**Kick-off: folding survey octocopter**

Survey schools, university labs and small survey practices ask our catalogue for an aircraft that carries a proper camera over fields, quarries and roofs. We expect to sell 100 a year.

What they need:

- 1.2 kg on the camera mount. The usual load is our 24 MP reflex with zoom: 1.0 kg, 124 mm wide, 1/4-20 socket, own cell. At its widest it sees 24° above its axis. Whatever slings the camera rig under the aircraft is rated at 36 N.
- The camera looks all round without end, from straight down to 30° up, and stays level through 45° of bank. In hover, the landing gear is out of any picture taken level or below.
- 9 minutes (0.15 h) of hover with that camera, at about 1,150 W, on our stock pack: 22.2 V, 10 Ah, 250 A, 140 × 66 × 64 mm, 1.32 kg, EC8 plug.
- 23 N of thrust from each rotor, and enough left to stay up with one motor dead.
- A 3 g landing, 130 N on each side.
- At most 10 kg with camera, and 1.6 m across the turning blades.
- It packs, camera fitted, into a case 700 × 600 × 700 mm high inside. One person readies it in 10 minutes with at most one hex key.
- It flies a programmed grid and tags each picture with its position.
- Dry weather only.
- Anyone can cut the drive power by hand.

Parts and labour should stay under €4,500, without camera and pack. Customers do their own repairs, so a damaged arm must come off with ordinary tools.

We are a small machine shop with an assembly bench and two fitters. We can't cut or lay up carbon fibre here.

**Design reasoning**

**What the brief asks of the frame**

I start with a mass budget of 8.2 kg: 5.9 for the aircraft, 1.3 for the camera rig and 1.0 for the camera. With carbon ruled out, the pieces as I size them add up to nearer 8.9 kg, so I use 8.9 for loads. With a 1.2 kg camera it is 9.1 kg, or 89 N.

Eight rotors at 23 N give 184 N, about twice the weight. With one dead, the other seven must still balance in roll, pitch and yaw. The three left of its hand can give 23, 23 and 19 N, and the four others 23, 23, 9.5 and 9.5 N. That makes 130 N, still well over 89.

Hover time favours large, slow propellers. Eight of 381 mm sweep 0.91 m². Ideal hover power is 87^1.5 / √(2 × 1.225 × 0.91), about 545 W. At 48% overall efficiency the pack gives about 1,140 W. The motors sit at a radius of about 525 mm, so neighbouring shafts are 401 mm apart at blade height and the tips pass with 20 mm to spare.

**Getting eight arms into the case**

Swung flat, all one way round the hub, the arms would still reach √(126² + 427²) = 445 mm from the middle, far outside the case. Folded upward, they would reach 443 + 427 = 870 mm, and the case is 700 high. So they fold down, between the legs. The hinge lies below the tube, and thrust then presses the joint shut: 23 N × 403 mm = 9.3 N·m pushes the root sleeve against the fork's uprights, up to 27 mm above the pivot, with about 340 N. The catch only carries the arm's weight. Its nose is a 4° wedge, so load can't open it and wear doesn't loosen it. Disc springs add 1.4 N·m of friction against 1.2 N·m of weight, so an arm should stay where it is left. That margin is thin and dry friction varies, so it is to be tested.

The forks stand between two plates 35 mm apart. The thrust moment becomes a pull and a push of 9,270 / 35 = 265 N in the plates, where a single plate would have to bend. The lower plate is 4 mm phenolic laminate with the circuit board lying on it. The upper one is a 2 mm ring, open because we fly only in dry weather, and a hand and a key reach through it.

The arms are 25 × 0.8 mm aluminium tube. At full thrust the tip rises 23 × 352³ / (3 × 69,000 × 4,457) = 1.1 mm. A 16 mm tube of the same wall would give 4.4 mm and leave little room for leads. Sawn tube and routed sheet need no moulds, which is where the cost aim decides the structure.

**Rotors and current**

The motors drive the propellers directly. At 23 N a propeller takes 0.47 N·m at 6,300 rpm, and the motor is rated at 0.58. At 320 rpm/V that is 0.47 / 0.0298 = 16 A each, or 126 A for eight, inside the plug's 190 A and the pack's 250 A. Each shaft runs in two 695 bearings 22 mm apart. The 40 A controller lies in an aluminium pod under its motor, which cools it and keeps three phase leads out of the arm. A supply pair and a signal lead pass the hinge in a braid, with 28 mm of slack in the tube.

Propellers are the one piece worth a mould. We need 400 of each hand a year before spares, and a twisted blade is slow to machine. They are glass-filled nylon, with a hub 24 mm square and 5.4 mm thick that runs into each blade without a step. Each spins off its M5 stud by hand in 12 turns. The clockwise ones have left-hand threads, so the drive tightens them.

**Legs that leave the picture**

Fixed legs would stand in the picture whenever the camera looks sideways, so the two legs swing up by 70°. A 3 g landing puts 130 N on a skid, 151 mm outboard of the pivot: 19.6 N·m. A servo would have to hold that. An M5 lead screw, with a lead angle of about 3°, locks itself. The nut works in slotted horns and loads the screw with 19.6 N·m / 21.6 mm = 910 N, which a brass end block takes. The slots see 1,110 N, so the knuckle is 7075-T6. Raising the leg takes about 2.3 N × 0.26 m = 0.6 N·m, and the drive is rated at 0.7. That margin is thin, though stall torque is 2.5, and the lift needs a trial.

Two 3 × 16 mm aluminium beams join the retracts, so the legs' moments meet each other and not the lower plate. Each takes 9.8 N·m, which on the 92 mm³ left at a screw hole is about 107 MPa.

**The camera rig**

The pack goes on top, because the camera needs the space below. Two 12 mm rails hang in four slit clamps. They carry a bent sheet tray, four rubber dampers and a three-axis gimbal. Geared servos would bring backlash into the picture, so I use three identical hollow-shaft motors that drive directly. A camera 10 mm off balance asks 12 N × 0.01 m = 0.12 N·m of the 0.2 available, and the tripod slot and tube clamps let the user balance it closer, fore and aft and sideways but not in height. A slip ring makes pan endless. Tilt goes up to 45°, since a level view over the low side of a 45° bank takes all of that, and a stop at 30° would leave it 15° short. Upward and forward the camera reaches 99 mm from the tilt axis, and the pan arm's clamps begin at 119 mm. Behind, it reaches 80 mm, and the roll bar's clamps begin at 95 mm. The one lead that crosses this joint runs along its axis and needs no slack: it twists 45° looking up, and 90° looking down. One rail clamp serves ten places, which saves set-ups.

The rig hangs ahead of the middle. Sliding the rails back 42 mm moves the centre of mass back by 2.32 × 42 / 8.9 = 11 mm, and it also clears the two nose arms for folding.

The autopilot lies on foam on a deck sunk in the ring. The satellite antenna and compass stand on a mast, away from the battery current.

**Building and mending it**

The order is lower plate and board, power hub, retracts and beams, hangers, then the eight arms, each built on the bench. The ring, deck, gimbal, pack and propellers follow. An arm is held to the hub by four M3 screws, a power plug and a signal plug. One arm also has the telemetry aerial taped to it. Eight screws and two plugs release the whole camera rig.

**Check against the brief**

- Payload 1.2 kg: met on thrust (2.1 to 1), and on gimbal torque if the camera's centre lies within 16 mm of the gimbal's axes.
- 36 N on the rails: met. The rig with a 1.2 kg camera weighs 25 N. Even with all 36 N on the front clamps, 50 mm ahead of the front hangers, the tubes see about 12 MPa.
- Camera movement: met in range, with endless pan, −90° to +45° of tilt and ±45° of roll. In a 45° bank a level view takes 45° of roll looking ahead or behind, 45° of tilt looking out to either side, and less of each in between. Steadiness is to be tested.
- Landing gear out of view: met only in a calm hover. The raised skids stay about 26° above the lens, which sees 24° up. If the aircraft leans more than 2° against the wind, the low skid can enter the top of a level picture. More lift would soon bring the skids up to the blades, so I ask the buyer: may the pilot zoom in by hand before take-off when it blows, by tan 24° / tan 16° = 1.55 times for a 10° lean? Tilted up, the camera will see them.
- 9 minutes at 1,150 W: to be tested. 80% of 222 Wh at 1,140 W gives 9.3 minutes. At 40% efficiency it would be under 8.
- 23 N a rotor, and one motor dead: the sums hold for thrust and torque; thrust and control are to be tested. So is propeller strength, before any sale. The speed alone takes 6,300 / 320 = 19.7 V of the pack's 22.2, so the windings' loss and the sag of a low pack have to be worked out before release.
- 3 g landing: to be tested, above all the knuckle's horns and the brass end block.
- 10 kg: met, 8.9 with our camera and 9.1 with the heaviest. That leaves 0.9 kg for the battery switch, which isn't in the sum yet.
- 1.6 m across: met, 1.43 m.
- Case: met, 587 × 494 × 592 mm high, with the propellers off and laid in the 108 mm left above.
- Ready in 10 minutes: to be tested. Eight propellers at 12 turns each is the slow part. The one hex key is for the rails' four pinch screws.
- Grid flight and tagged pictures: the autopilot and the camera trigger provide for it; to be tested.
- Dry weather: met. The bearing shields are the motors' only seals, so rain stays forbidden.
- Power cut by hand: missed while the rotors turn, and met only with them at rest. Pulling the battery plug cuts every drive, but the plug and the arming button both sit inside the ring of rotors, so the radio must stop them first. The battery lead needs a switch that anyone can open from outside the ring with a separate hand-held radio button. Its current rating, how it stays shut in flight through a stray press, a lost link or a fault of its own, and the hover time its weight costs have to be worked out.
- Repair: met. An arm comes off with an ordinary hex key; work on its hinge also needs a spanner for the nuts.
- €4,500: not costed. Prices of parts and our hours must be added up first. Routed laminate, stock tube, the shared clamp and the identical gimbal motors serve it.

I have yet to put the battery switch into the model that follows. It holds up the release, because blades cut hands.

design.py (build123d, millimetres) builds the pieces and their assembly, and ends with product, the parts list, where each made piece names the folder of its shop programs. Its other words: bodies: what moves as one, the first standing still; joins: how the copies of a body hold; joints: a tree, each at 0 in the pose drawn; stops: copies that meet at the end of a range; loops: pins that close a linkage; couples: gears, screws, belts and cables; springs: their two ends; cables: drawn only; order: each copy with the way it comes from, and how far; show: about six seconds of the product at work; carries: the load of its use; yearly: how many are made in a year; spec: the ratings, loads, sizes and flows of such a product; drives: what moves each axis; tools: tool points with their payload; balances: it walks, flies, swims or balances. Part 1 of 4:

FILE: design.py
"""Folding survey octocopter: eight direct-drive rotors, two retractable legs and a three-axis camera gimbal. The nose points to +y."""
import math

from build123d import *

LAMINATE = "phenolic laminate"
ALU = "aluminium 6061-T6"
TUBE_STOCK = ALU
PITCH = {2: 0.4, 2.5: 0.45, 3: 0.5, 5: 0.8}
CLEAR = {2.5: 2.9, 3: 3.4}
X, Y, Z = Vector(1, 0, 0), Vector(0, 1, 0), Vector(0, 0, 1)
BASED = (Align.CENTER, Align.CENTER, Align.MIN)
sin = lambda degrees: math.sin(math.radians(degrees))
cos = lambda degrees: math.cos(math.radians(degrees))
polar = lambda r, angle: (r * cos(angle), r * sin(angle))
turn = lambda p, angle: (p[0] * cos(angle) - p[1] * sin(angle), p[0] * sin(angle) + p[1] * cos(angle), *p[2:])
square = lambda r: [polar(r, 45 + 90 * k) for k in range(4)]
at_z = lambda spots, z: [(x, y, z) for x, y in spots]

# Hub
ARMS = [22.5 + 45 * k for k in range(8)]
NOSE_ARMS = (1, 2)  # these carry the orange mounts
PLATE_T, BOARD_T, GAP = 2, 1.6, 35
BOARD_TOP = 438
LOWER_T = 4
BOARD_Z = BOARD_TOP - BOARD_T
LOWER_Z = BOARD_Z - LOWER_T
RING_Z = BOARD_TOP + GAP
RING_TOP = RING_Z + PLATE_T
RING_OUT, RING_IN = 117, 94
LOBE_R, LOBE_W, SCALLOP_R = 118, 19, 109
WINDOW = [(55, -6), (72, -11), (83, -5), (83, 5), (72, 11), (55, 6)]
RING_POSTS = square(102) + [(x, y) for y in (102, -102) for x in (-12, 12)]
DECK_POSTS = square(58)
POST_D, POST_WAIST, POST_FLANGE, POST_RIM, POST_END = 5.4, 4.2, 8, 1.5, 11
BATTERY, BATTERY_Y, BATTERY_R, STRAP_Y, STRAP_W, STRAP_T = (66, 140, 64), -12, 5, -4, 20, 1.2
BATTERY_COVER = (50, 20, 52, 1.2)  # over the roots of its leads: width, from and to what height, thickness
SPACER_D, SPACER_L, SPACER_TAP = 6, 18, 7.8
DECK_Z, TRAY_Z, PAD_T, EAR_W = BOARD_TOP + SPACER_L, RING_TOP + 27, 3, 11  # the deck is sunk in the ring, and the battery stands free above it
DECK_TOP = DECK_Z + PLATE_T
STANDOFF_H, DECK_STUD_L = TRAY_Z - DECK_TOP, 16
BATTERY_Z = TRAY_Z + PLATE_T + PAD_T
PILOT, PILOT_WAIST, PILOT_SEAM, PILOT_STEP = (44, 82, 14), 19, 3.5, (10, 4)  # the step at its tail holds the servo pins
RADIO, RADIO_X, RADIO_Y = (17, 36, 8), 33, 4
PORT, PORT_GRIP = (8, 4, 3), 4  # the autopilot's sockets lie in its four walls, where a finger reaches them under the tray
PORTS = {**{name: ((9 * k - 13.5, PILOT[1] / 2), Y) for k, name in enumerate(("throttles", "5 V", "retracts", "gimbal"))}, "power module": ((8, -PILOT[1] / 2), -Y),
         "receiver": ((-PILOT[0] / 2, -28), -X), "telemetry": ((PILOT[0] / 2, -28), X), "antenna": ((PILOT[0] / 2, 28), X)}
MAST_X, MAST_D, MAST_L, MAST_FOOT, MAST_BASE_H, MAST_FLANGE, MAST_FLANGE_T, MAST_STEM = 105.5, 6, 77, 20, 40, 22, 4, 9
MAST_WALL, MAST_HOLES = 1, [(0, -8), (0, 8)]
SEAT_H, SEAT_D, SEAT_GRIP, DOME_D, DOME_H = 17, 28, 12, 52, 14
SEAT_Z = RING_TOP + MAST_FOOT + MAST_L - SEAT_GRIP

# Power hub and the plugs on the board
HUB_AF, HUB_H, HUB_WALL, HUB_BOSS_R = 68, 15, 2, 42
BUS_AF, BUS_T, SOCKET_D, LEAD_D, LEAD_X = 60, 1.5, 8, 6, 3.8
SOCKET_FROM = BUS_AF / 2 + 3  # the minus sleeves stand 3 mm off the plus plate, behind a rib of the housing
SOCKET_BORE, SOCKET_PIN, SOCKET_TAB = 6, 3, (7, 5, 0.8)
HUB_SCREWS = square(17)
FEEDS = [(-5, 0), (5, 0)]  # plus and minus, from the bus plates down to the board
OUTLET_R, OUTLET_ANGLES, OUTLET_PITCH = 78, (45, 225, 315), 7.2  # open from above, between the deck and the ring
SIGNAL_AT, HEADER_R, HEADER_ANGLE, PIN_PITCH = (94, 6), 74, 135, 2.54
TAPS = {"5 V": (-14, 93), "12 V": (14, 93), "Retracts": (0, 93)}
MODULE_AT, MODULE, RETRACT_BOX_AT, RETRACT_BOX = (14, -83), (30, 18, 22), (0, 76), (30, 20, 8)
MODULE_HOLES, MODULE_TAP = [(-8, 0), (8, 0)], 5.5
MAIN_PLUG, MAIN_PIN_D, MAIN_PIN_X = (26, 13), 8, 6.5  # EC8
PLUG_FIT = 0.02  # every plug spreads its socket's contact springs by this
SPARE_AT, BALANCE_AT = (10, -160, BOARD_TOP + 17), (34, -102, BOARD_TOP + 46)

# Arm: x runs along the tube from the root sleeve's end face
ROOT_R, ROOT_Z, RISE, FOLD = 120, BOARD_TOP + 21.2, 4, 90
TUBE_D, TUBE_WALL, TUBE_L, TUBE_FROM, SEAT_BORE = 25, 0.8, 380, 3, 25.1
MOTOR_X = 408
AERIAL, AERIAL_D, TAPE_X, TAPE_W, TAPE_T = 6, 3, 225, 25, 0.5  # the telemetry aerial is taped along this arm
PIVOT, PIVOT_D, EAR_R = (5, -16.5), 4, 5
SLEEVE_MOUTH, GROMMET_BORE, GROMMET_L = 0.8, 14, 7  # the braided leads slide through a rounded grommet as the arm folds
BRAID_D, GRIP_X, GRIP_T, GRIP_SQUEEZE = 7.5, -11.5, 6, 0.8  # a rubber block in the fork keeps their pull off the plugs
# Disc springs in the lug press a friction washer on each ear: 2 x 0.35 x 630 N x 3.1 mm = 1.4 N m, against 1.2 N m of the arm's weight
FRICTION_D, FRICTION_T, DISCS_BORE, DISCS_H = 8, 2.5, 4.2, 1.25  # the washers fit both pin and seat, and so bear the pin right beside the ears
LEAD_IN, EAR_LEAD_IN = 0.4, 1
FORK_DOWEL, FORK_DOWEL_D = (-3.1, 8), 3  # with the pivot it locates both cheeks
FORK_W, FORK_GAP, FORK_BACK, FORK_HOLE_R, FORK_HOLE_Y, FORK_TAP, RELIEF_R = 30, 18.2, 106.5, 112, 12, 7.3, 4.2
SLEEVE_D, SLEEVE_L, SLEEVE_WAY, LUG_W, LUG_L, TOOTH_W, TOOTH_Z, SLEEVE_PIN_X = 28, 56, 21, 18, 20, 10, 18.5, 15
CATCH_AT, CATCH_LIFT, CATCH_W, CATCH_HUB_R, PADDLE_W = (48, 19.5), 11, 12, 4.5, 20
NOSE_OFFSET = 2  # the centre of the nose's arc lies above the pin: a wedge of 4 degrees
DOWEL_AT, DOWEL_D = (-16, -2), 2.5  # from the catch's pin
BAR_AT, BAR_D, PADDLE_Z, PADDLE_T = (65, 16.7), 7, 4, 2.8
SPRING_D, SPRING_WIRE, SPRING_FREE, SPRING_SEAT, SPRING_FLOOR, SPRING_TOP = 4.8, 0.55, 13, 5, 14.7, 24.6


def in_arm(r, z):
    """The arm's x and z of a place given by radius and height."""
    return turn((r - ROOT_R, z - ROOT_Z), -RISE)


CHEEK_HOLES = [in_arm(FORK_HOLE_R + 1, BOARD_TOP + h) for h in (14, 21)]

# Motor mount, motor and propeller: z runs up the motor's axis from the tube's axis
CLAMP_FROM, CLAMP_TO, CLAMP_H, CLAMP_FLANGE, CLAMP_W, CLAMP_GAP = -58, -23, 14.5, 5, 38, 0.5
CLAMP_SIDE, CLAMP_CROWN, CLAMP_BORE = 13.4, 7, TUBE_D + 0.02
CAP_RELIEF = 12.7  # the cap bears on its flanks
TUBE_END = TUBE_FROM + TUBE_L - MOTOR_X
CLAMP_HOLES = [(x, y) for x in (-53, -28) for y in (-16, 16)]
MOUNT_PIN_X, PIN_HOLE = -40, 3.1  # a screw enters the tube here and holds the motor upright
CAP_SLOTS = [-50.5 + 6.5 * k for k in range(4)]
POD_D, POD_H, POD_WALL, POD_FLOOR, POD_BOSS, POD_WAY = 42, 7, 1.5, 1.2, 6, 14
MOTOR_HOLES = square(12.5)  # four M3 on a 25 mm circle
PHASES, PHASE_PLUG, PHASE_PIN = [(12.8, y) for y in (-3.5, 0, 3.5)], (11.6, 4.4, 9), (2, 5)  # the motor plugs into its controller as it is set down
BASE_D, BASE_H, TOWER_D, TOWER_H, STATOR_Z, STATOR_SEAT = 34, 10, 17, 26, 17, 20
STATOR_D, STATOR_H, COIL_END, SLOTS, POLES = 41, 10, 2, 24, 28
BELL_D, BELL_Z, BELL_T, CAN_H, CAN_WALL, BELL_VENTS = 48, 28.5, 3.2, 12, 1.2, 6
NECK_D, NECK_H, FLANGE_D, FLANGE_T, PROP_PILOT = 11, 5, 18, 6, (7, 4)
SHAFT_COLLAR, STUD_D, STUD_L, STUD_RELIEF = (10, 1), 5, 9.5, (3.9, 1.5)  # each propeller spins off its M5 stud by hand, with its hub
SHAFT_D, SHAFT_PLAY, SHAFT_PRESS, CLIP_T, CLIP_GROOVE = 5, 0.008, 0.02, 0.7, 4  # g6: it slides into its bearings, and is tight only in the bell
GRUB_GROOVE, GRUB_L = (4.2, 3.2), 4  # the bell's grub screw sits in it
BEARING_D, BEARING_W, BEARING_SEAT, BALL_CIRCLE, BALL_D = 13, 4, 12.99, 9, 2  # 695 bearings in N7 seats
WAVE_WASHER = (7.4, 5.2, 0.5)  # under the bell: it preloads both bearings and takes up the stack
BEARING_ZS = (PLATE_T, PLATE_T + TOWER_H - BEARING_W)
STUD_Z = BELL_Z + BELL_T + NECK_H + SHAFT_COLLAR[1]
PROP_Z = STUD_Z + FLANGE_T
PROP_HUB_W, PROP_HUB_T, PROP_EDGE, PROP_CAP_T = 24, 5.4, 0.8, 2  # each blade leaves the hub with the hub's whole section, without a step
PROP_CROWN = 0.08  # the blunt sides of hub and root are crowned, for draft
PROP_HOLES = [(-6, 0), (6, 0)]  # two M3, 12 mm apart
PROP_ANGLES = (100, 136, 15, 160, 35, 177, 77, 164)
# radius, chord, leading edge ahead of the blade's axis, thickness, angle (140 mm pitch)
BLADE = [(PROP_HUB_W / 2, PROP_HUB_W, PROP_HUB_W / 2, PROP_HUB_T, 0), (18, 24, 12, 5.4, 6), (26, 25, 12, 5.3, 15), (41, 29, 13, 4.6, 22), (59, 35, 15, 3.6, 20),
         (81, 35, 14.5, 2.9, 15.5), (105, 32, 13, 2.4, 12), (130, 28, 11, 2.1, 9.7), (154, 22, 8.5, 1.8, 8.2), (173, 16, 5.5, 1.5, 7.3), (184, 11, 3, 1.3, 7), (190.5, 6, 0, 1.1, 6.7)]
AEROFOIL = [(0, 0), (0.1, 0.62), (0.33, 1), (0.66, 0.7), (1, 0)]
CAMBER, CAMBER_FROM = 0.05, 41  # of the chord, from this radius outward: 23 N for 0.47 N m at 6300 rpm

# Legs and retracts: from the leg's pivot, x outward
LEG_AT, LEG_LEAN, LEG_LIFT, LEG_TUBE_FROM = (126.5, BOARD_TOP - 29), 21, 70, 36
CRANK, HORN_L, HORN_W, HORN_GAP, HORN_WEB = 14.5, 20, 11, 10.4, 4  # two slotted horns reach inboard to the nut on the upright lead screw
HORN_BACK, HORN_BACK_R = (13, 9), 8  # along and across the horn: its upper prong carries the landing, and is deepest at the slot's root
KNUCKLE_W, KNUCKLE_NECK, KNUCKLE_FOOT, SPIGOT_D, SPIGOT_L, COLLAR_T = 18, 5.5, 8.5, 23.2, 28, 5
HORN_ANGLE = LEG_LEAN + LEG_LIFT / 2 - 90
NUT_X = CRANK * math.tan(math.radians(LEG_LIFT / 2))
BOX_W, BOX_GAP, BOX_FROM, BOX_TO, BOX_TOP = 28, 18.4, -37, 16.2, LOWER_Z - LEG_AT[1]  # the block reaches BOX_TO below the pivot
BOX_WALL, BOX_NECK, BOX_CHANNEL, BOX_BRIDGE = (-26.5, -22.5), (-21.5, -9.5, 47), 12.2, 12  # its neck holds the gear motor between the hub's plates
BOX_HOLES = [(-28, y) for y in (-10, 10)]
NOTCH = (LEG_AT[0] + BOX_NECK[0] - 0.5, BOX_W / 2 + 5)  # in the hub's rim, for that neck
BEAM_T, BEAM_LOW, BEAM_END, BEAM_HOLE_D = 3, 7.5, -26, 3.1  # two beams join the blocks and carry the legs' moment
BEAM_HOLES, BRACE_AT, BRACE_T = [(-32.5, 18.5), (-32.5, -11.5)], (-59, 11.5), 8
BACK_HOLES = [(y, 3) for y in (-10, 10)]
# The drive: x runs down the lead screw from the pivot's height, z inboard
GEARMOTOR, GEARMOTOR_SCREW_X, BUSH_D = (24, 12, 10), -43, 8
SCREW_D, JOURNAL_D, SCREW_COLLAR, TIP_D, NUT_D, NUT_W, TRUNNION_D, OVERRUN = 5, 5.95, 9, 2.5, 10, 10, 5, 0.6
END_T, END_W = 5, 18
END_HOLES = [(y, CRANK + z) for y in (-11.6, 11.6) for z in (-5.5, 5.5)]
BACK_LOW = -BOX_TO - END_T
TEE_D, TEE_TOP, TEE_FLOOR, TEE_LOW, TEE_PINCH, TEE_EAR, SLIT = 29, 36, 10, 12, (19.5, 30), 11, 1.5
SKID_D, SKID_L, FOAM_D, FOAM_BORE, FOAM_L = 16, 480, 32, 15.5, 76
FOAM_Y = (SKID_L - FOAM_L) / 2 - 1
LEG_L = round((LEG_AT[1] - FOAM_D / 2) / cos(LEG_LEAN), 2)
LEG_TUBE_L = LEG_L - LEG_TUBE_FROM - TEE_FLOOR

# Rails (12 mm tubes, 155 mm apart) and their tray. They slide back in the hangers, to trim the aircraft or to let the nose arms fold.
RAIL_D, RAIL_X, RAIL_Z, RAIL_FROM, RAIL_L, RAIL_SLIDE = 12, 77.5, 345, -70, 240, 42
HANGER_Y, HANGER_T, HANGER_W, HANGER_BAR, HANGER_EAR, HANGER_WALL, HANGER_TAP, HANGER_PLAY = 55, 8, 25, 7, 11, 3, 5.8, 0.05
HANGER_H, RAIL_CLAMP_H, ARM_CLAMP_H = LOWER_Z - RAIL_Z, 11, 17
HANGER_HOLE = {RAIL_D: 9, TUBE_D: 11.5}
pinch_z = lambda bore: -(bore + HANGER_EAR) / 2
RAIL_CLAMP_YS = (HANGER_Y - HANGER_T, HANGER_Y + HANGER_T + RAIL_SLIDE)  # they stop the slide on the front hangers
PAN_TRAY, SHEET_T, BEND_R, TRAY_CORNER, TRAY_LOW = (2 * (RAIL_X - RAIL_CLAMP_H), 120, 34), 1.2, 1.5, 4, RAIL_Z - 19
TRAY_VENTS, TRAY_VENT, TRAY_WAY = [s * (24 + 9 * k) for s in (-1, 1) for k in range(4)], (18, 4, 70), 14
TRAY_WINDOW, TRAY_WINDOW_X = (30, 46), 39
GIMBAL_BOX, GIMBAL_BOX_Y = (50, 30, 12), 20

# Gimbal: from where the roll and tilt axes cross. The pan axis and the yoke are set off so that each motor carries a balanced load.
CAMERA_Y, CAMERA_Z, PAN_Y, YOKE_X = 95, 122, 72, 14
ROLL_RANGE, TILT_RANGE = [-45, 45], [-90, 45]  # pan is endless; a level view over the low side of a 45 degree bank takes all the upward tilt
DAMPERS, DAMPER_D, DAMPER_H, DAMPER_TAP, FLOAT_T = [(x, y) for x in (-38, 38) for y in (-38, 38)], 15, 15, 5.5, 4
FLOAT_Z = TRAY_LOW - DAMPER_H - FLOAT_T
GIMBAL_D, GIMBAL_H, GIMBAL_BASE, GIMBAL_SHAFT, GIMBAL_BORE, GIMBAL_TAP = 60, 24, 8, 15, 12.6, 7  # each rotor runs on two 6802 bearings, 10 apart
GIMBAL_HOLES, GIMBAL_HUB_HOLES = square(22), square(11)  # four M3 on a 44 mm circle, and four more on the rotor's 22 mm circle
SLIP_RING, SLIP_COLLAR, SLIP_STUB = (12.5, 26), (18, 2), 7.8  # in the pan motor's hollow shaft
PAN_FACE = FLOAT_Z - GIMBAL_H
CARRIER_T, CARRIER_W, CARRIER_WAY, CLAMP_SPAN = 3, 41, 26, {RAIL_D: 35, TUBE_D: 43}
YOKE_W, YOKE_L, FITTING, FITTING_L, SOCKET_L, BOLT_FROM, SOCKET_PLAY = 184, 110, 16, 26, 19, 10, 0.1  # 12 mm tubes, bonded and bolted in their fittings
ROLL_FACE = -YOKE_L - RAIL_CLAMP_H - CARRIER_T
POST_Y = ROLL_FACE - GIMBAL_H - CARRIER_T - ARM_CLAMP_H
PAN_ARM = (PAN_Y - CAMERA_Y - POST_Y, PAN_FACE - CARRIER_T - ARM_CLAMP_H - CAMERA_Z)  # from the roll axis to the pan axis: forward and up
PAN_ARM_WALL, PAN_ARM_R, PAN_ARM_END, PAN_WAY = 1.2, 75, 52, 10
MOUNT_TAIL = (-54, -32)
CRADLE_W, CRADLE_T, CRADLE_HUB, CRADLE_TIP, CRADLE_TUBES, CRADLE_Z = 140, 3, 22, 44, (14, -44), -48
TILT_SPACER, INSERT_L, INSERT_FLANGE = (30, GIMBAL_BORE, 7), 11, 1
TILT_FACE = -CRADLE_W / 2 - CRADLE_T - TILT_SPACER[2]
BOSS_D, BOSS_T, BOSS_WAY, TILT_PIN_FOOT, TILT_PIN_NECK, TILT_FLOAT = 20, 7, 11.5, (10, 10.5), 7.4, 0.2  # a 695 bearing carries the cradle's idle side
TILT_BEARING = (YOKE_W - FITTING - CRADLE_W) / 2 - CRADLE_T + BOSS_T - BEARING_W  # from the cradle's side
CAMERA_PLATE, CAMERA_CLAMP_X, CAMERA_PAD_T, TRIPOD_SLOT = (60, 88), 22, 2, 24
TRIPOD_AT, TRIPOD_D, TRIPOD_L, TRIPOD_TAP = (-16, -22, CRADLE_Z + RAIL_CLAMP_H + CRADLE_T + CAMERA_PAD_T), 6.35, 10, 7  # 1/4-20 tripod thread
# Posts meet the bar's carrier and the bearing mount 3 degrees past the ranges of roll and tilt
STOP_PAST, ROLL_STOP_L, TILT_STOP_R = 3, 30, 17
ROLL_STOP = (0, -(CARRIER_W + SPACER_D) / 2 / cos(ROLL_RANGE[1] + STOP_PAST))
TILT_STOPS = [polar(TILT_STOP_R, 180 - end - s * (STOP_PAST + math.degrees(math.asin((FITTING + SPACER_D) / 2 / TILT_STOP_R)))) for s, end in zip((-1, 1), TILT_RANGE)]

# Camera: from its tripod socket, which lies under the lens's axis
CAMERA_X, CAMERA_BACK, CAMERA_FRONT, CAMERA_H, GRIP_W, GRIP_FRONT = (-42, 82), -26, 18, 76, 32, 44
PRISM = [(62, 32, -25, 20), (80, 27, -25, 37), (91, 19, -24, 33), (97, 13, -22, 18)]  # height, half width, back, front
LENS_Z, LENS_FROM, MOUNT_D = 36, 30, 70
BAYONET = [(0, -4), (24, -4), (24, -2), (22, -2), (22, 0)]
LENS = [(30, 0), (30, 3), (32, 5), (32, 18), (33.5, 19), (33.5, 50), (32, 51), (32, 60), (29.5, 62), (29.5, 72), (31, 73), (31, 84), (30, 85)]  # radius, length
LENS_RINGS, LENS_RIBS, GLASS_D, GLASS_DEEP = [(33.5, 22, 25), (31, 75, 7)], 30, 52, 7
CAMERA_PORT_AT, CAMERA_PORT, CAMERA_PLUG = (CAMERA_X[0], -6, 24), (2.6, 8.4, 6), (10, 12, 5)  # USB-C
SCREEN, SCREEN_AT = (66, 46, 1.5), (6, CAMERA_BACK, 31)


def outline(points, radius=0):
    """A polygon with rounded corners; a third number is that corner's own radius."""
    area = sum(a[0] * b[1] - a[1] * b[0] for a, b in zip(points, points[1:] + points[:1]))
    with BuildSketch() as sketch:
        Polygon(*[p[:2] for p in (points if area > 0 else points[::-1])], align=None)
        for p in points:
            if r := p[2] if len(p) > 2 else radius:
                fillet(sketch.vertices().sort_by_distance((p[0], p[1], 0))[0], r)
    return sketch.sketch


def mirrored(half):
    """The points of an outline that is symmetric about its second axis."""
    return half + [(-p[0], *p[1:]) for p in half[::-1]]


def spun(profile):
    return Plane.XZ * outline(profile)


def holes(spots, way, d, depth):
    with Locations(*[Plane(origin=p, z_dir=way).location for p in spots]):
        Cylinder(d / 2, depth, align=BASED, mode=Mode.SUBTRACT)


def tapped(spots, way, size, depth):
    """Blind threads, with three pitches of core hole under them."""
    holes(spots, way, size, depth)
    holes(spots, way, size - PITCH[size], depth + 3 * PITCH[size])


def lead_in(spots, way, d):
    """A chamfer on the mouths of holes."""
    with Locations(*[Plane(origin=p, z_dir=way).location for p in spots]):
        Cone(d / 2 + LEAD_IN, d / 2 - LEAD_IN, 2 * LEAD_IN, align=BASED, mode=Mode.SUBTRACT)


def block(x0, x1, y0, y1, z0, z1, mode=Mode.ADD):
    with Locations((x0, y0, z0)):
        Box(x1 - x0, y1 - y0, z1 - z0, align=Align.MIN, mode=mode)


def rod(start, way, d, length):
    with Locations(Plane(origin=start, z_dir=way).location):
        Cylinder(d / 2, length, align=BASED)


# ---------------------------------------------------------------- standard parts
def make_screw(kind, d, length):
    """ISO 4762 cap, ISO 7380 button or tripod screw."""
    head, high = {("cap", 2.5): (4.5, 2.5), ("cap", 3): (5.5, 3), ("button", 2.5): (4.7, 1.4), ("button", 3): (5.7, 1.65), ("tripod", TRIPOD_D): (12, 3)}[kind, d]
    crown = [(head / 2, 0.25), (head * 0.42, high * 0.65), (head * 0.26, high)] if kind == "button" else [(head / 2, high - 0.3), (head / 2 - 0.3, high)]
    with BuildPart() as screw:
        revolve(spun([(0, -length), (d / 2 - 0.3, -length), (d / 2, 0.3 - length), (d / 2, 0), (head / 2, 0), *crown, (0, high)]), Axis.Z)
        with BuildSketch(Plane.XY.offset(high)):
            RegularPolygon(d * (0.32 if kind == "button" else 0.4), 6, major_radius=False)
        extrude(amount=-0.55 * high, mode=Mode.SUBTRACT)
    return screw.part


def make_set_screw(d, length):
    with BuildPart() as screw:
        revolve(spun([(0, -length), (d / 2 - 0.3, -length), (d / 2, 0.3 - length), (d / 2, 0), (0, 0)]), Axis.Z)
        with BuildSketch():
            RegularPolygon(d / 4, 6, major_radius=False)
        extrude(amount=-0.6 * d, mode=Mode.SUBTRACT)
    return screw.part


def make_locknut():
    with BuildPart() as nut:
        with BuildSketch():
            RegularPolygon(2.75, 6, major_radius=False)
        extrude(amount=2.4)
        Cylinder(2.6, 4, align=BASED)
        Hole(1.5)
    return nut.part


def make_tube(d, bore, length):
    with BuildPart() as tube:
        with BuildSketch():
            Circle(d / 2)
            if bore:
                Circle(bore / 2, mode=Mode.SUBTRACT)
        extrude(amount=length)
    return tube.part


def make_case(size, radius=2):
    """A bought box, standing on z = 0."""
    with BuildPart() as case:
        with BuildSketch():
            RectangleRounded(size[0], size[1], radius)
        extrude(amount=size[2])
        chamfer(case.edges().group_by(Axis.Z)[-1], 0.8)
    return case.part


# ---------------------------------------------------------------- hub
FORK_SPOTS = [turn((FORK_HOLE_R, y), a) for a in ARMS for y in (-FORK_HOLE_Y, FORK_HOLE_Y)]
RETRACT_SPOTS = [turn((LEG_AT[0] + x, y), a) for a in (0, 180) for x, y in BOX_HOLES + [(BRACE_AT[0], y) for _, y in BOX_HOLES]]
HANGER_SPOTS = [(x + s * HANGER_HOLE[RAIL_D], y) for x in (RAIL_X, -RAIL_X) for y in (-HANGER_Y, HANGER_Y) for s in (-1, 1)]
MODULE_SPOTS = [(MODULE_AT[0] + x, MODULE_AT[1] + y) for x, y in MODULE_HOLES]
LOWER_HOLES = FORK_SPOTS + RING_POSTS + DECK_POSTS + RETRACT_SPOTS + HANGER_SPOTS + HUB_SCREWS + MODULE_SPOTS
RING_HOLES = FORK_SPOTS + RING_POSTS
KEY_WAYS = [p for p in RETRACT_SPOTS + HANGER_SPOTS if math.hypot(*p) > RING_IN]  # a key reaches the outer screws of retracts and hangers through the ring
RING_MAST_HOLES = [(MAST_X + x, y) for x, y in MAST_HOLES]


def lower_outline():
    bay = lambda a: [(*turn((NOTCH[0], s * NOTCH[1]), ARMS[0]), 6) for s in (-1, 1)] if (a + ARMS[0]) % 180 == 0 else [(*polar(SCALLOP_R, ARMS[0]), 30)]
    with BuildSketch() as sketch:
        add(outline([turn(p, a) for a in ARMS for p in [(LOBE_R, -LOBE_W, 4), (LOBE_R, LOBE_W, 4), *bay(a)]]))
        with PolarLocations(0, 8, ARMS[0]):
            add(outline(WINDOW, 3), mode=Mode.SUBTRACT)
    return sketch.sketch


def make_hub_board():
    with BuildPart() as board:
        extrude(lower_outline(), BOARD_T)
        holes(at_z(LOWER_HOLES, 0), Z, CLEAR[3], BOARD_T)
        holes(at_z(FEEDS, 0), Z, 2, BOARD_T)
        holes([(*polar(OUTLET_R + s * OUTLET_PITCH / 2, a), 0) for a in OUTLET_ANGLES for s in (-1, 1)], Z, 4.5, BOARD_T)
    return board.part


def make_lower_plate():
    with BuildPart() as plate:
        extrude(lower_outline(), LOWER_T)
        holes(at_z(LOWER_HOLES, 0), Z, CLEAR[3], LOWER_T)
        with BuildSketch():  # room for the board's soldered pins
            SlotOverall(20, 10)
            with Locations(*[Rot(0, 0, a) * Pos(OUTLET_R, 0) for a in OUTLET_ANGLES]):
                SlotOverall(17, 9)
            with Locations(*[Rot(0, 0, a) * Pos(*SIGNAL_AT) for a in ARMS]):
                SlotOverall(11, 5, rotation=90)
            with Locations(Rot(0, 0, HEADER_ANGLE) * Pos(HEADER_R, 0)):
                RectangleRounded(8, 23, 2)
            with Locations(TAPS["Retracts"]):
                SlotOverall(41, 5)
        extrude(amount=LOWER_T, mode=Mode.SUBTRACT)
    return plate.part


def make_top_ring():
    with BuildPart() as ring:
        with BuildSketch():
            Circle(RING_OUT)
            Circle(RING_IN, mode=Mode.SUBTRACT)
        extrude(amount=PLATE_T)
        holes(at_z(RING_HOLES + KEY_WAYS, 0), Z, CLEAR[3], PLATE_T)
        holes(at_z(RING_MAST_HOLES, 0), Z, CLEAR[2.5], PLATE_T)
    return ring.part


def make_post(height=GAP):
    """A spool with an M3 thread in each end."""
    half = [(POST_FLANGE / 2, 0), (POST_FLANGE / 2, POST_RIM), (POST_D / 2, POST_RIM), (POST_D / 2, POST_END), (POST_WAIST / 2, POST_END)]
    with BuildPart() as post:
        revolve(spun([(0, 0), *half, *[(r, height - z) for r, z in half[::-1]], (0, height)]), Axis.Z)
        tapped([(0, 0, 0)], Z, 3, FORK_TAP)
        tapped([(0, 0, height)], -Z, 3, FORK_TAP)
    return post.part


def make_standoff():
    return make_post(STANDOFF_H)


DECK_WAY = 9  # round each of the power hub's nuts


def make_deck():
    """A cross under the autopilot, with a wing for each radio."""
    post, wing = DECK_POSTS[0][0], RADIO_X + RADIO[0] / 2
    quarter = [(wing, 11, 3), (20, 11, 2), (post + 9, post, 5), (post, post + 9, 5), (23, 32, 4)]
    with BuildPart() as deck:
        extrude(outline(mirrored([(x, -y, r) for x, y, r in quarter[::-1]] + quarter)), PLATE_T)
        holes(at_z(DECK_POSTS, 0), Z, CLEAR[3], PLATE_T)
        holes(at_z(HUB_SCREWS, 0), Z, DECK_WAY, PLATE_T)
    return deck.part


TRAY_HOLES = [(x, y - BATTERY_Y) for x, y in DECK_POSTS]


def make_tray():
    """Four ears reach out to the standoffs, so that no screw lies under the cells."""
    w, reach = BATTERY[0] / 2, TRAY_HOLES[0][0] + EAR_W / 2
    ears = [p for _, y in (TRAY_HOLES[3], TRAY_HOLES[0]) for p in ((w, y - 8, 2), (reach, y - EAR_W / 2, 5), (reach, y + EAR_W / 2, 5), (w, y + 8, 2))]
    with BuildPart() as tray:
        with BuildSketch():
            add(outline(mirrored([(w, -BATTERY[1] / 2, 6), *ears, (w, BATTERY[1] / 2, 6)])))
            with Locations((0, -36), (0, 30)):
                RectangleRounded(36, 30, 6, mode=Mode.SUBTRACT)
        extrude(amount=PLATE_T)
        holes(at_z(TRAY_HOLES, 0), Z, CLEAR[3], PLATE_T)
    return tray.part


def make_battery_pad():
    with BuildPart() as pad:
        with BuildSketch():
            RectangleRounded(BATTERY[0], BATTERY[1], 6)
        extrude(amount=PAD_T)
    return pad.part


def make_pilot_pad():
    with BuildPart() as pad:
        with BuildSketch():
            RectangleRounded(2 * PILOT_WAIST, PILOT[1] - 20, 3)
        extrude(amount=PAD_T)
    return pad.part


def make_battery():
    with BuildPart() as battery:
        Box(*BATTERY, align=BASED)
        fillet(battery.edges(), BATTERY_R)
        wide, low, high, thick = BATTERY_COVER
        extrude(Plane.XZ.offset(BATTERY[1] / 2) * outline(mirrored([(wide / 2, low, 3), (wide / 2, high, 20)])), thick)
    return battery.part


def make_strap():
    w, low = BATTERY[0] / 2, TRAY_Z - BATTERY_Z
    with BuildPart() as strap:
        with BuildSketch(Plane.XZ):
            add(outline(mirrored([(w + STRAP_T, low - STRAP_T, STRAP_T), (w + STRAP_T, BATTERY[2] + STRAP_T, BATTERY_R + STRAP_T)])))
            add(outline(mirrored([(w, low), (w, BATTERY[2], BATTERY_R)])), mode=Mode.SUBTRACT)
        extrude(amount=STRAP_W / 2, both=True)
        block(-22, 22, -STRAP_W / 2, STRAP_W / 2, BATTERY[2] + STRAP_T, BATTERY[2] + 3 * STRAP_T)  # the hook-and-loop lap
    return strap.part


def port_outline(over=0):
    """Keyed by two cut corners."""
    w, h = (PORT[0] + over) / 2, (PORT[1] + over) / 2
    return outline(mirrored([(w - 1, -h), (w, 1 - h), (w, h)]))


PORT_PLANES = {name: Plane(origin=(*at, PILOT[2] / 2), z_dir=out, x_dir=Z.cross(out)) for name, (at, out) in PORTS.items()}


def pilot_outline(inset=0):
    w, half, waist = PILOT[0] / 2 - inset, PILOT[1] / 2 - inset, PILOT_WAIST - inset
    return outline(mirrored([(w, -half, 3), (w, -20, 6), (waist, -13, 6), (waist, 13, 6), (w, 20, 6), (w, half, 3)]))


def make_autopilot():
    """A waisted case in two shells, with spare sockets and a lamp in its lid, and the servo pins on a step at its tail."""
    (w, length, high), (step, drop) = PILOT, PILOT_STEP
    with BuildPart() as pilot:
        extrude(pilot_outline(), high)
        chamfer(pilot.edges().group_by(Axis.Z)[-1], 1.5)
        extrude(Plane.XY.offset(PILOT_SEAM) * (pilot_outline(-1) - pilot_outline(0.4)), 0.5, mode=Mode.SUBTRACT)
        block(-w / 2, w / 2, -length / 2, step - length / 2, high - drop, high, Mode.SUBTRACT)
        with Locations((0, (step - length) / 2, high - drop)), GridLocations(PIN_PITCH, PIN_PITCH, 14, 3):
            Box(0.64, 0.64, drop, align=BASED)
        with Locations((0, 14, high - 3)), GridLocations(16, 9, 2, 4):
            Box(11, 3.5, 3, align=BASED, mode=Mode.SUBTRACT)
        rod((0, -16, high), Z, 8, 0.6)
        for plane in PORT_PLANES.values():
            extrude(plane * port_outline(), -PORT[2], mode=Mode.SUBTRACT)
    return pilot.part


RADIO_SOCKET = (6, 5)


def make_radio():
    """A ribbed case with its aerial's socket in the outer side."""
    with BuildPart() as radio:
        add(make_case(RADIO, 3))
        with Locations((0, 0, RADIO[2] - 0.8)), GridLocations(1, 4, 1, 6):
            Box(RADIO[0] - 6, 1.5, 1, align=BASED, mode=Mode.SUBTRACT)
        rod((RADIO[0] / 2, 0, RADIO[2] / 2), X, *RADIO_SOCKET)
    return radio.part


def make_signal_plug():
    with BuildPart() as plug:
        extrude(Plane.XY.offset(-PORT[2]) * port_outline(PLUG_FIT), PORT[2] + PORT_GRIP)
    return plug.part


def make_mast_base():
    with BuildPart() as base:
        revolve(spun([(2, 0), (MAST_FLANGE / 2, 0), (MAST_FLANGE / 2, MAST_FLANGE_T), (MAST_STEM / 2 + 0.5, MAST_FLANGE_T, 0.5), (MAST_STEM / 2 + 0.5, MAST_BASE_H - 8),
                      (MAST_STEM / 2 - 0.5, MAST_BASE_H), (MAST_D / 2 + 0.05, MAST_BASE_H), (MAST_D / 2 + 0.05, MAST_FOOT), (2, MAST_FOOT)]), Axis.Z)
        holes(at_z(MAST_HOLES, 0), Z, 2.5, MAST_FLANGE_T)
    return base.part


def make_mast():
    return make_tube(MAST_D, MAST_D - 2 * MAST_WALL, MAST_L)


def make_antenna_seat():
    with BuildPart() as seat:
        revolve(spun([(MAST_D / 2 + 0.05, 0), (MAST_STEM / 2, 0), (MAST_STEM / 2 + 3, SEAT_H - 4), (SEAT_D / 2, SEAT_H - 1.5), (SEAT_D / 2, SEAT_H), (2, SEAT_H),
                      (2, SEAT_GRIP), (MAST_D / 2 + 0.05, SEAT_GRIP)]), Axis.Z)
    return seat.part


def make_antenna():
    with BuildPart() as dome:
        revolve(spun([(0, 0), (DOME_D / 2 - 6, 0, 6), (DOME_D / 2, 4, 2), (DOME_D / 2, 8.5, 2.5), (DOME_D / 2 - 13, DOME_H, 30), (0, DOME_H)]), Axis.Z)
        rod((0, 0, DOME_H), Z, 7, 0.6)  # the arming button
    return dome.part


def hub_half(feeds):
    """Base or lid of the power hub, open toward +z; the sockets and the battery leads lie in the parting."""
    h = HUB_H / 2
    with BuildPart() as half:
        with BuildSketch():
            RegularPolygon(HUB_AF / 2, 8, major_radius=False)
        extrude(amount=h)
        for a in ARMS:
            rod((*polar(HUB_AF / 2 - 1, a), h), (*polar(1, a), 0), SOCKET_D + 3, HUB_BOSS_R - HUB_AF / 2 + 1)
        split(bisect_by=Plane.XY.offset(h), keep=Keep.BOTTOM)
        with BuildSketch(Plane.XY.offset(h - SOCKET_D / 2 - BUS_T)):
            RegularPolygon(HUB_AF / 2 - HUB_WALL - 1.7, 8, major_radius=False)
            with Locations(*HUB_SCREWS):
                Circle(3.3, mode=Mode.SUBTRACT)
        extrude(amount=h, mode=Mode.SUBTRACT)
        for a in ARMS:
            holes([(*polar(BUS_AF / 2, a), h)], (*polar(1, a), 0), SOCKET_BORE + 0.3, HUB_BOSS_R)
            holes([(*polar(SOCKET_FROM - 0.2, a), h)], (*polar(1, a), 0), SOCKET_D + 0.3, HUB_BOSS_R)
        holes([(0, -BUS_AF / 2 + 2, h)], -Y, LEAD_D + 0.6, 12)
        with BuildSketch(Plane.XZ.offset(BUS_AF / 2 - 2)):
            with Locations((0, h)):
                SlotCenterToCenter(2 * LEAD_X, LEAD_D + 0.6)
        extrude(amount=12, mode=Mode.SUBTRACT)
        holes(at_z(HUB_SCREWS, h), -Z, CLEAR[3], h)
        if feeds:
            holes(at_z(FEEDS, 0), Z, 4, h)
            with BuildSketch(Plane.XY.offset(h - SOCKET_D / 2 - 0.3)):  # ways for the minus tabs
                with PolarLocations(BUS_AF / 2, 8, ARMS[0]):
                    Rectangle(2 * (SOCKET_FROM + 0.8) - BUS_AF, SOCKET_TAB[1] + 0.6)
            extrude(amount=h, mode=Mode.SUBTRACT)
        else:
            with BuildSketch():  # vents
                with PolarLocations(24, 8, ARMS[0]):
                    SlotOverall(10, 2.4, rotation=90)
            extrude(amount=h - SOCKET_D / 2 - BUS_T, mode=Mode.SUBTRACT)
    return half.part


def make_power_base():
    return hub_half(feeds=True)


def make_power_lid():
    return hub_half(feeds=False)


def make_bus_plate():
    """One for plus and, turned half round, one for minus: each has a solder hole for its own feed and a wide one for the other's."""
    with BuildPart() as plate:
        with BuildSketch():
            RegularPolygon(BUS_AF / 2, 8, major_radius=False)
            fillet(vertices(), 2)
        extrude(amount=BUS_T)
        holes(at_z(HUB_SCREWS, 0), Z, 7, BUS_T)
        holes(at_z(FEEDS[:1], 0), Z, 3, BUS_T)
        holes(at_z(FEEDS[1:], 0), Z, 6, BUS_T)
    return plate.part


TAB_FROM, TAB_Y = BUS_AF / 2 - SOCKET_TAB[0], SOCKET_TAB[1] / 2


def make_power_socket():
    """The minus pole of a coaxial socket: a sleeve whose tab lies on the lower plate."""
    with BuildPart() as socket:
        block(TAB_FROM, SOCKET_FROM + 0.5, -TAB_Y, TAB_Y, -SOCKET_D / 2, SOCKET_TAB[2] - SOCKET_D / 2)
        rod((SOCKET_FROM, 0, 0), X, SOCKET_D - 0.1, HUB_BOSS_R - SOCKET_FROM)
        holes([(SOCKET_FROM, 0, 0)], X, SOCKET_BORE, HUB_BOSS_R)
    return socket.part


def make_socket_pin():
    """The plus pole: a pin whose tab lies under the upper plate."""
    with BuildPart() as pin:
        block(TAB_FROM, BUS_AF / 2 - 1, -TAB_Y, TAB_Y, SOCKET_D / 2 - SOCKET_TAB[2], SOCKET_D / 2)
        block(BUS_AF / 2 - 3, BUS_AF / 2 - 1, -TAB_Y, TAB_Y, 0, SOCKET_D / 2)
        rod((BUS_AF / 2 - 3, 0, 0), X, SOCKET_PIN, HUB_BOSS_R - BUS_AF / 2 + 1)
    return pin.part


def make_socket_insulator():
    with BuildPart() as insulator:
        rod((SOCKET_FROM - 3, 0, 0), X, SOCKET_BORE, 4)
        holes([(SOCKET_FROM - 3, 0, 0)], X, SOCKET_PIN, 4)
    return insulator.part


def make_power_plug():
    barrel = (SOCKET_BORE + PLUG_FIT) / 2
    with BuildPart() as plug:
        revolve(spun([(0, 0), (SOCKET_PIN / 2, 0), (SOCKET_PIN / 2, -7.5), (barrel, -7.5), (barrel, 0), (5, 0), (5, 7), (4, 12), (0, 12)]), Axis.Z)
    return plug.part


def make_outlet():
    """XT60 socket."""
    with BuildPart() as outlet:
        extrude(outline([(-7.8, -4), (5.3, -4), (7.8, -1.5), (7.8, 1.5), (5.3, 4), (-7.8, 4)]), 8)
        extrude(outline([(-6.8, -3), (4.8, -3), (6.8, -1), (6.8, 1), (4.8, 3), (-6.8, 3)]), 16)
        holes([(s * OUTLET_PITCH / 2, 0, 16) for s in (-1, 1)], -Z, 3.5, 7)
    return outlet.part


def make_header():
    with BuildPart() as header:
        Box(9, 28, 9, align=BASED)
        block(-3.3, 3.3, -12.8, 12.8, 2.5, 9, Mode.SUBTRACT)
        block(-4.5, -3.3, -2, 2, 2.5, 9, Mode.SUBTRACT)  # keyway
        with Locations((0, 0, 2.5)), GridLocations(PIN_PITCH, PIN_PITCH, 2, 8):
            Box(0.64, 0.64, 6, align=BASED)
    return header.part


def make_signal_socket():
    with BuildPart() as socket:
        Box(5, 10, 7, align=BASED)
        holes([(0, k * PIN_PITCH, 7) for k in (-1, 0, 1)], -Z, 1, 4)
    return socket.part


def make_power_module():
    with BuildPart() as module:
        add(make_case(MODULE))
        with BuildSketch(Plane.XY.offset(MODULE[2])):  # EC8 shroud round two pins
            SlotOverall(*MAIN_PLUG)
            SlotOverall(*[size - 2 for size in MAIN_PLUG], mode=Mode.SUBTRACT)
        extrude(amount=8)
        for x in (-MAIN_PIN_X, MAIN_PIN_X):
            rod((x, 0, MODULE[2]), Z, MAIN_PIN_D, 7)
        holes(at_z(MODULE_HOLES, 0), Z, 3, MODULE_TAP)
    return module.part


def make_battery_plug():
    """EC8 plug for the live side: its contacts are sunk in the nose."""
    with BuildPart() as plug:
        with BuildSketch():
            SlotOverall(*MAIN_PLUG)
        extrude(amount=17)
        chamfer(plug.edges().group_by(Axis.Z)[-1], 1)
        with BuildSketch():
            SlotOverall(*[size - 2 for size in MAIN_PLUG])
        extrude(amount=-7.5)
        holes([(x, 0, -7.5) for x in (-MAIN_PIN_X, MAIN_PIN_X)], Z, MAIN_PIN_D - PLUG_FIT, 8)
    return plug.part


# ---------------------------------------------------------------- arm hinge and catch
FORK_WEB = PIVOT[1] + 1
FORK_FACE = -0.05
RELIEF_AT = (2.5, -8.3)  # room for the cutter and for the sleeve's corner
FORK_UP = Vector(sin(RISE), 0, cos(RISE))

FORK_TAPS = {h: [(in_arm(FORK_HOLE_R, h)[0], y, in_arm(FORK_HOLE_R, h)[1]) for y in (-FORK_HOLE_Y, FORK_HOLE_Y)] for h in (BOARD_TOP, RING_Z)}


def make_fork():
    """Two uprights on a web. Thrust seats the sleeve on their faces; folded, its lug lies on the web."""
    foot, head = in_arm(FORK_BACK, BOARD_TOP), in_arm(FORK_BACK, RING_Z)
    head_z = head[1] - (FORK_FACE - head[0]) * math.tan(math.radians(RISE))
    toe = in_arm(ROOT_R + 6, BOARD_TOP)
    tip, ramp = PIVOT[0] + EAR_R, (FORK_GAP / 2 - EAR_LEAD_IN, FORK_GAP / 2 + 2 * EAR_LEAD_IN)
    with BuildPart() as fork:
        with BuildSketch(Plane.XZ):
            add(outline([(*foot, 1), toe, (PIVOT[0], PIVOT[1] + EAR_R), (FORK_FACE, PIVOT[1] + EAR_R), (FORK_FACE, head_z), (*head, 1)]))
            with Locations(PIVOT):
                Circle(EAR_R)
            with Locations(RELIEF_AT):
                Circle(RELIEF_R, mode=Mode.SUBTRACT)
        extrude(amount=FORK_W / 2, both=True)
        extrude(Plane.YZ * outline(mirrored([(FORK_GAP / 2, FORK_WEB, 3.5), (FORK_GAP / 2, 20)])), 20, both=True, mode=Mode.SUBTRACT)
        block(FORK_FACE, 20, -FORK_GAP / 2, FORK_GAP / 2, -30, 0, Mode.SUBTRACT)
        extrude(outline([(tip - 2 * EAR_LEAD_IN, -ramp[0]), (tip + EAR_LEAD_IN, -ramp[1]), (tip + EAR_LEAD_IN, ramp[1]), (tip - 2 * EAR_LEAD_IN, ramp[0])]), -30, mode=Mode.SUBTRACT)
        holes([(PIVOT[0], -FORK_W / 2, PIVOT[1])], Y, PIVOT_D, FORK_W)
        holes([(FORK_DOWEL[0], -FORK_W / 2, FORK_DOWEL[1])], Y, FORK_DOWEL_D - 0.02, FORK_W)
        for (x, z), d in ((PIVOT, PIVOT_D), (FORK_DOWEL, FORK_DOWEL_D)):
            lead_in([(x, FORK_W / 2, z)], -Y, d)
        holes([(x, -FORK_W / 2, z) for x, z in CHEEK_HOLES], Y, 3, FORK_W)
        tapped(FORK_TAPS[BOARD_TOP], FORK_UP, 3, FORK_TAP)
        tapped(FORK_TAPS[RING_Z], -FORK_UP, 3, FORK_TAP)
    return fork.part


def make_strain_relief():
    """Squeezed between the fork's uprights, behind the dowel. Its slot is pushed down over the braid."""
    with BuildPart() as grip:
        with BuildSketch():
            with Locations((0, 2)):
                RectangleRounded(FORK_GAP + GRIP_SQUEEZE, 20, 2)
            Circle((BRAID_D - GRIP_SQUEEZE) / 2, mode=Mode.SUBTRACT)
            Rectangle(4.5, 10, align=(Align.CENTER, Align.MAX), mode=Mode.SUBTRACT)
        extrude(amount=GRIP_T)
    return grip.part


def make_grommet():
    """From the root sleeve's end face."""
    r, bore = SLEEVE_WAY / 2, GROMMET_BORE / 2
    with BuildPart() as grommet:
        revolve(spun([(bore, 0, 3.4), (r + SLEEVE_MOUTH, 0), (r, SLEEVE_MOUTH), (r, TUBE_FROM), (r + SLEEVE_MOUTH, TUBE_FROM), (r, GROMMET_L), (bore, GROMMET_L, 3.4)]), Axis.Z)
    return grommet.part


DOWEL_ENDS = [tuple(c + d for c, d in zip(CATCH_AT, turn(DOWEL_AT, -a))) for a in (0, CATCH_LIFT + 1)]


def make_cheek():
    """Drawn in the arm's x and z. The pivot and the fork's dowel locate it; its screws only clamp."""
    with BuildPart() as cheek:
        with BuildSketch():
            add(outline([(*in_arm(FORK_BACK, BOARD_TOP + 0.2), 2), (*in_arm(ROOT_R + 24, BOARD_TOP + 0.2), 10), (54, -5, 20), (72, 13, 6), (69, 22.5, 5), (50, 26, 30), (27, 25, 20),
                         (*in_arm(ROOT_R + 2, RING_Z - 0.2), 8), (*in_arm(FORK_BACK, RING_Z - 0.2), 2)]))
            add(outline([(14, -16), (23, -16), (47, -3), (14, -3)], 2), mode=Mode.SUBTRACT)
            add(outline([(14, 3), (53, 3), (60, 11), (14, 11)], 2), mode=Mode.SUBTRACT)
            with Locations(Pos(*[(a + b) / 2 for a, b in zip(*DOWEL_ENDS)])):  # the dowel stops the shut catch here; open, its paddle lies on the spring bar
                SlotOverall(math.dist(*DOWEL_ENDS) + DOWEL_D + 0.1, DOWEL_D + 0.3, mode=Mode.SUBTRACT,
                            rotation=math.degrees(math.atan2(DOWEL_ENDS[1][1] - DOWEL_ENDS[0][1], DOWEL_ENDS[1][0] - DOWEL_ENDS[0][0])))
        extrude(amount=PLATE_T)
        holes(at_z(CHEEK_HOLES + [BAR_AT], 0), Z, CLEAR[3], PLATE_T)
        holes(at_z([PIVOT, CATCH_AT], 0), Z, PIVOT_D, PLATE_T)
        holes(at_z([FORK_DOWEL], 0), Z, FORK_DOWEL_D, PLATE_T)
    return cheek.part


SPRING_X = BAR_AT[0] - CATCH_AT[0]


def make_catch():
    """About its pin. The nose is a self-locking wedge: it still drops behind a tooth that stands 0.2 too near, and the arm's weight cannot lift it."""
    nose = math.dist((LUG_L, TOOTH_Z - NOSE_OFFSET), CATCH_AT) - 0.03
    top = PADDLE_Z + PADDLE_T
    with BuildPart() as catch:
        with BuildSketch(Plane.XZ):
            add(outline([(-30, -CATCH_HUB_R), (0, -CATCH_HUB_R), (9, PADDLE_Z, 4), (24, PADDLE_Z, 1), (24, top, 1), (6, top, 12), (-2, CATCH_HUB_R, 12), (-30, 2)]))
            with Locations((0, NOSE_OFFSET)):
                Circle(nose, mode=Mode.INTERSECT)
        extrude(amount=CATCH_W / 2, both=True)
        with BuildSketch(Plane.XZ):
            add(outline([(13, PADDLE_Z), (24, PADDLE_Z, 1), (24, top, 1), (13, top)]))
        extrude(amount=PADDLE_W / 2, both=True)
        rod((0, 0.2 - FORK_W / 2, 0), Y, 2 * CATCH_HUB_R - 1, FORK_W - 0.4)
        holes([(0, -FORK_W / 2, 0)], Y, PIVOT_D, FORK_W)
        lead_in([(0, FORK_W / 2 - 0.2, 0)], -Y, PIVOT_D)
        holes([(DOWEL_AT[0], -CATCH_W / 2, DOWEL_AT[1])], Y, DOWEL_D - 0.02, CATCH_W)
        holes([(SPRING_X, 0, PADDLE_Z)], Z, SPRING_SEAT, SPRING_TOP - CATCH_AT[1] - PADDLE_Z)
    return catch.part


def make_spring_bar():
    """Spaces the cheeks' tips and seats the catch's spring."""
    with BuildPart() as bar:
        Cylinder(BAR_D / 2, FORK_W)
        chamfer(bar.edges().filter_by(GeomType.CIRCLE), 0.3)
        tapped([(0, 0, -FORK_W / 2)], Z, 3, FORK_TAP)
        tapped([(0, 0, FORK_W / 2)], -Z, 3, FORK_TAP)
        holes([(0, BAR_D / 2, 0)], -Y, SPRING_SEAT, BAR_AT[1] + BAR_D / 2 - SPRING_FLOOR)
    return bar.part


def make_catch_spring():
    return make_tube(SPRING_D, SPRING_D - 2 * SPRING_WIRE, SPRING_TOP - SPRING_FLOOR)


PIVOT_PLAY, PIVOT_HEAD, PIVOT_THREAD, PIVOT_FLOAT, PIVOT_RELIEF, PIVOT_SOCKET, WASHER_T = 0.04, (7, 3), 5.5, 0.1, (2.3, 1), (2.5, 1.8), 0.5
PIVOT_TAPER = (0.12, 0.6)  # the shoulder's lead-in
ARM_GRIP, LEG_GRIP = FORK_W + 2 * PLATE_T + PIVOT_FLOAT, BOX_W + PIVOT_FLOAT


def make_pivot_screw(grip=ARM_GRIP):
    """Shoulder screw with an M3 end. Its nut draws a washer against the shoulder, and so cannot pinch what turns on it."""
    r, shoulder, (head, high), (neck, wide) = (PIVOT_D - PIVOT_PLAY) / 2, -grip, PIVOT_HEAD, PIVOT_RELIEF
    with BuildPart() as screw:
        revolve(spun([(0, -grip - PIVOT_THREAD), (1.15, -grip - PIVOT_THREAD), (1.5, 0.35 - grip - PIVOT_THREAD), (1.5, shoulder - wide), (neck / 2, shoulder - wide),
                      (neck / 2, shoulder), (r - PIVOT_TAPER[0], shoulder), (r, shoulder + PIVOT_TAPER[1]), (r, 0), (head / 2, 0), (head / 2, high - 0.4), (head / 2 - 0.4, high), (0, high)]), Axis.Z)
        with BuildSketch(Plane.XY.offset(high)):
            RegularPolygon(PIVOT_SOCKET[0] / 2, 6, major_radius=False)
        extrude(amount=-PIVOT_SOCKET[1], mode=Mode.SUBTRACT)
    return screw.part


def make_leg_pivot_screw():
    return make_pivot_screw(LEG_GRIP)


LUG_LOW = PIVOT[1] - EAR_R
DISCS_Y, DISCS_SEAT = FORK_GAP / 2 - FRICTION_T - DISCS_H, FRICTION_D + 0.05


def make_root_sleeve():
    with BuildPart() as sleeve:
        with BuildSketch(Plane.YZ):
            Circle(SLEEVE_D / 2)
            add(outline(mirrored([(LUG_W / 2, LUG_LOW), (LUG_W / 2, 0)])))
            add(outline(mirrored([(TOOTH_W / 2, 0), (TOOTH_W / 2, TOOTH_Z)])))
            fillet(vertices().filter_by(lambda v: abs(math.hypot(v.X, v.Y) - SLEEVE_D / 2) < 0.01 and abs(v.Y) > 1), 3.2)
        extrude(amount=LUG_L)
        fillet(sleeve.edges().filter_by(Axis.Y).group_by(Axis.Z)[0].sort_by(Axis.X)[0], EAR_R)
        rod((0, 0, 0), X, SLEEVE_D, SLEEVE_L)
        holes([(0, 0, 0)], X, SLEEVE_WAY, SLEEVE_L)
        holes([(TUBE_FROM, 0, 0)], X, SEAT_BORE, SLEEVE_L)
        chamfer(sleeve.faces().sort_by(Axis.X)[-1].edges(), 0.3)
        chamfer(sleeve.faces().sort_by(Axis.X)[0].inner_wires()[0].edges(), SLEEVE_MOUTH)
        holes([(PIVOT[0], -LUG_W / 2 - 2, PIVOT[1])], Y, PIVOT_D, LUG_W + 4)
        for s in (-1, 1):
            holes([(PIVOT[0], s * DISCS_Y, PIVOT[1])], s * Y, DISCS_SEAT, LUG_W / 2)
        holes([(SLEEVE_PIN_X, 0, LUG_LOW)], Z, 3, 12)
    return sleeve.part


TUBE_PINS = (SLEEVE_PIN_X - TUBE_FROM, MOTOR_X + MOUNT_PIN_X - TUBE_FROM)


def make_aerial_tape():
    """Round the tube and the aerial under it, along z."""
    with BuildPart() as tape:
        with BuildSketch():
            for thick, mode in ((TAPE_T, Mode.ADD), (0, Mode.SUBTRACT)):
                Circle(TUBE_D / 2 + thick, mode=mode)
                with Locations((0, -TUBE_D / 2)):
                    SlotCenterToCenter(AERIAL_D, AERIAL_D + 2 * thick, rotation=90, mode=mode)
        extrude(amount=TAPE_W)
    return tape.part


def make_arm_tube():
    with BuildPart() as tube:
        rod((0, 0, 0), X, TUBE_D, TUBE_L)
        holes([(0, 0, 0)], X, TUBE_D - 2 * TUBE_WALL, TUBE_L)
        holes([(x, 0, 0) for x in TUBE_PINS], -Z, PIN_HOLE, TUBE_D)
    return tube.part


# ---------------------------------------------------------------- arm tip, motor and propeller
def clamp_section(side, start):
    """Half of the tube clamp, above (1) or below (-1) the tube's axis."""
    half = [(CLAMP_W / 2, start), (CLAMP_W / 2, CLAMP_FLANGE), (CLAMP_SIDE, CLAMP_FLANGE), (CLAMP_SIDE, CLAMP_H - CLAMP_SIDE + CLAMP_CROWN), (CLAMP_CROWN, CLAMP_H)]
    return Plane.YZ.offset(CLAMP_FROM) * outline(mirrored([(y, side * z) for y, z in half]))


def make_motor_mount():
    """The clamp's lower half, and the pod that holds the controller under the motor."""
    with BuildPart() as mount:
        extrude(clamp_section(-1, 0), CLAMP_TO - CLAMP_FROM, dir=X)
        with BuildSketch():
            Circle(POD_D / 2)
            add(outline([(CLAMP_TO, -CLAMP_SIDE), (0, -CLAMP_SIDE), (0, CLAMP_SIDE), (CLAMP_TO, CLAMP_SIDE)]))
            fillet(vertices().filter_by(lambda v: CLAMP_TO + 1 < v.X < 0), 3.2)
        extrude(amount=-POD_H)
        holes([(TUBE_END, 0, 0)], -X, CLAMP_BORE, TUBE_END - CLAMP_FROM)
        with BuildSketch():
            Circle(POD_D / 2 - POD_WALL)
            add(outline([(TUBE_END - 3, -POD_WAY / 2), (0, -POD_WAY / 2), (0, POD_WAY / 2), (TUBE_END - 3, POD_WAY / 2)]))
            with Locations(*MOTOR_HOLES):
                Circle(POD_BOSS / 2, mode=Mode.SUBTRACT)
        extrude(amount=POD_FLOOR - POD_H, mode=Mode.SUBTRACT)
        holes(at_z(MOTOR_HOLES, 0), -Z, CLEAR[3], POD_H)
        holes(at_z(CLAMP_HOLES, 0), -Z, 2.5, CLAMP_FLANGE)
        holes([(MOUNT_PIN_X, 0, 0)], -Z, 3, CLAMP_H)
    return mount.part


def make_clamp_cap():
    with BuildPart() as cap:
        extrude(clamp_section(1, CLAMP_GAP), CLAMP_TO - CLAMP_FROM, dir=X)
        holes([(TUBE_END, 0, 0)], -X, CLAMP_BORE, TUBE_END - CLAMP_FROM)
        extrude(outline([(CLAMP_FROM, -CLAMP_CROWN), (TUBE_END, -CLAMP_CROWN, 3.2), (TUBE_END, CLAMP_CROWN, 3.2), (CLAMP_FROM, CLAMP_CROWN)]), CAP_RELIEF, mode=Mode.SUBTRACT)
        with BuildSketch():
            with Locations(*[(x, 0) for x in CAP_SLOTS]):
                SlotOverall(13, 3.4, rotation=90)
        extrude(amount=CLAMP_H, mode=Mode.SUBTRACT)
        holes(at_z(CLAMP_HOLES, 0), Z, CLEAR[2.5], CLAMP_FLANGE)
    return cap.part


def make_motor_plate():
    with BuildPart() as plate:
        with BuildSketch():
            Circle(POD_D / 2)
            Circle(6, mode=Mode.SUBTRACT)
            with Locations(PHASES[1]):
                SlotOverall(PHASE_PLUG[0] + 0.4, PHASE_PLUG[1] + 0.4, rotation=90, mode=Mode.SUBTRACT)
        extrude(amount=PLATE_T)
        holes(at_z(MOTOR_HOLES, 0), Z, CLEAR[3], PLATE_T)
    return plate.part


def make_phase_plug():
    """About the motor's axis. It is bonded in a vent of the motor's base."""
    with BuildPart() as plug:
        with BuildSketch():
            with Locations(PHASES[1]):
                SlotOverall(*PHASE_PLUG[:2], rotation=90)
        extrude(amount=PHASE_PLUG[2])
        for p in PHASES:
            rod((*p, 0), -Z, *PHASE_PIN)
        chamfer(plug.edges().group_by(Axis.Z)[0], LEAD_IN)
    return plug.part
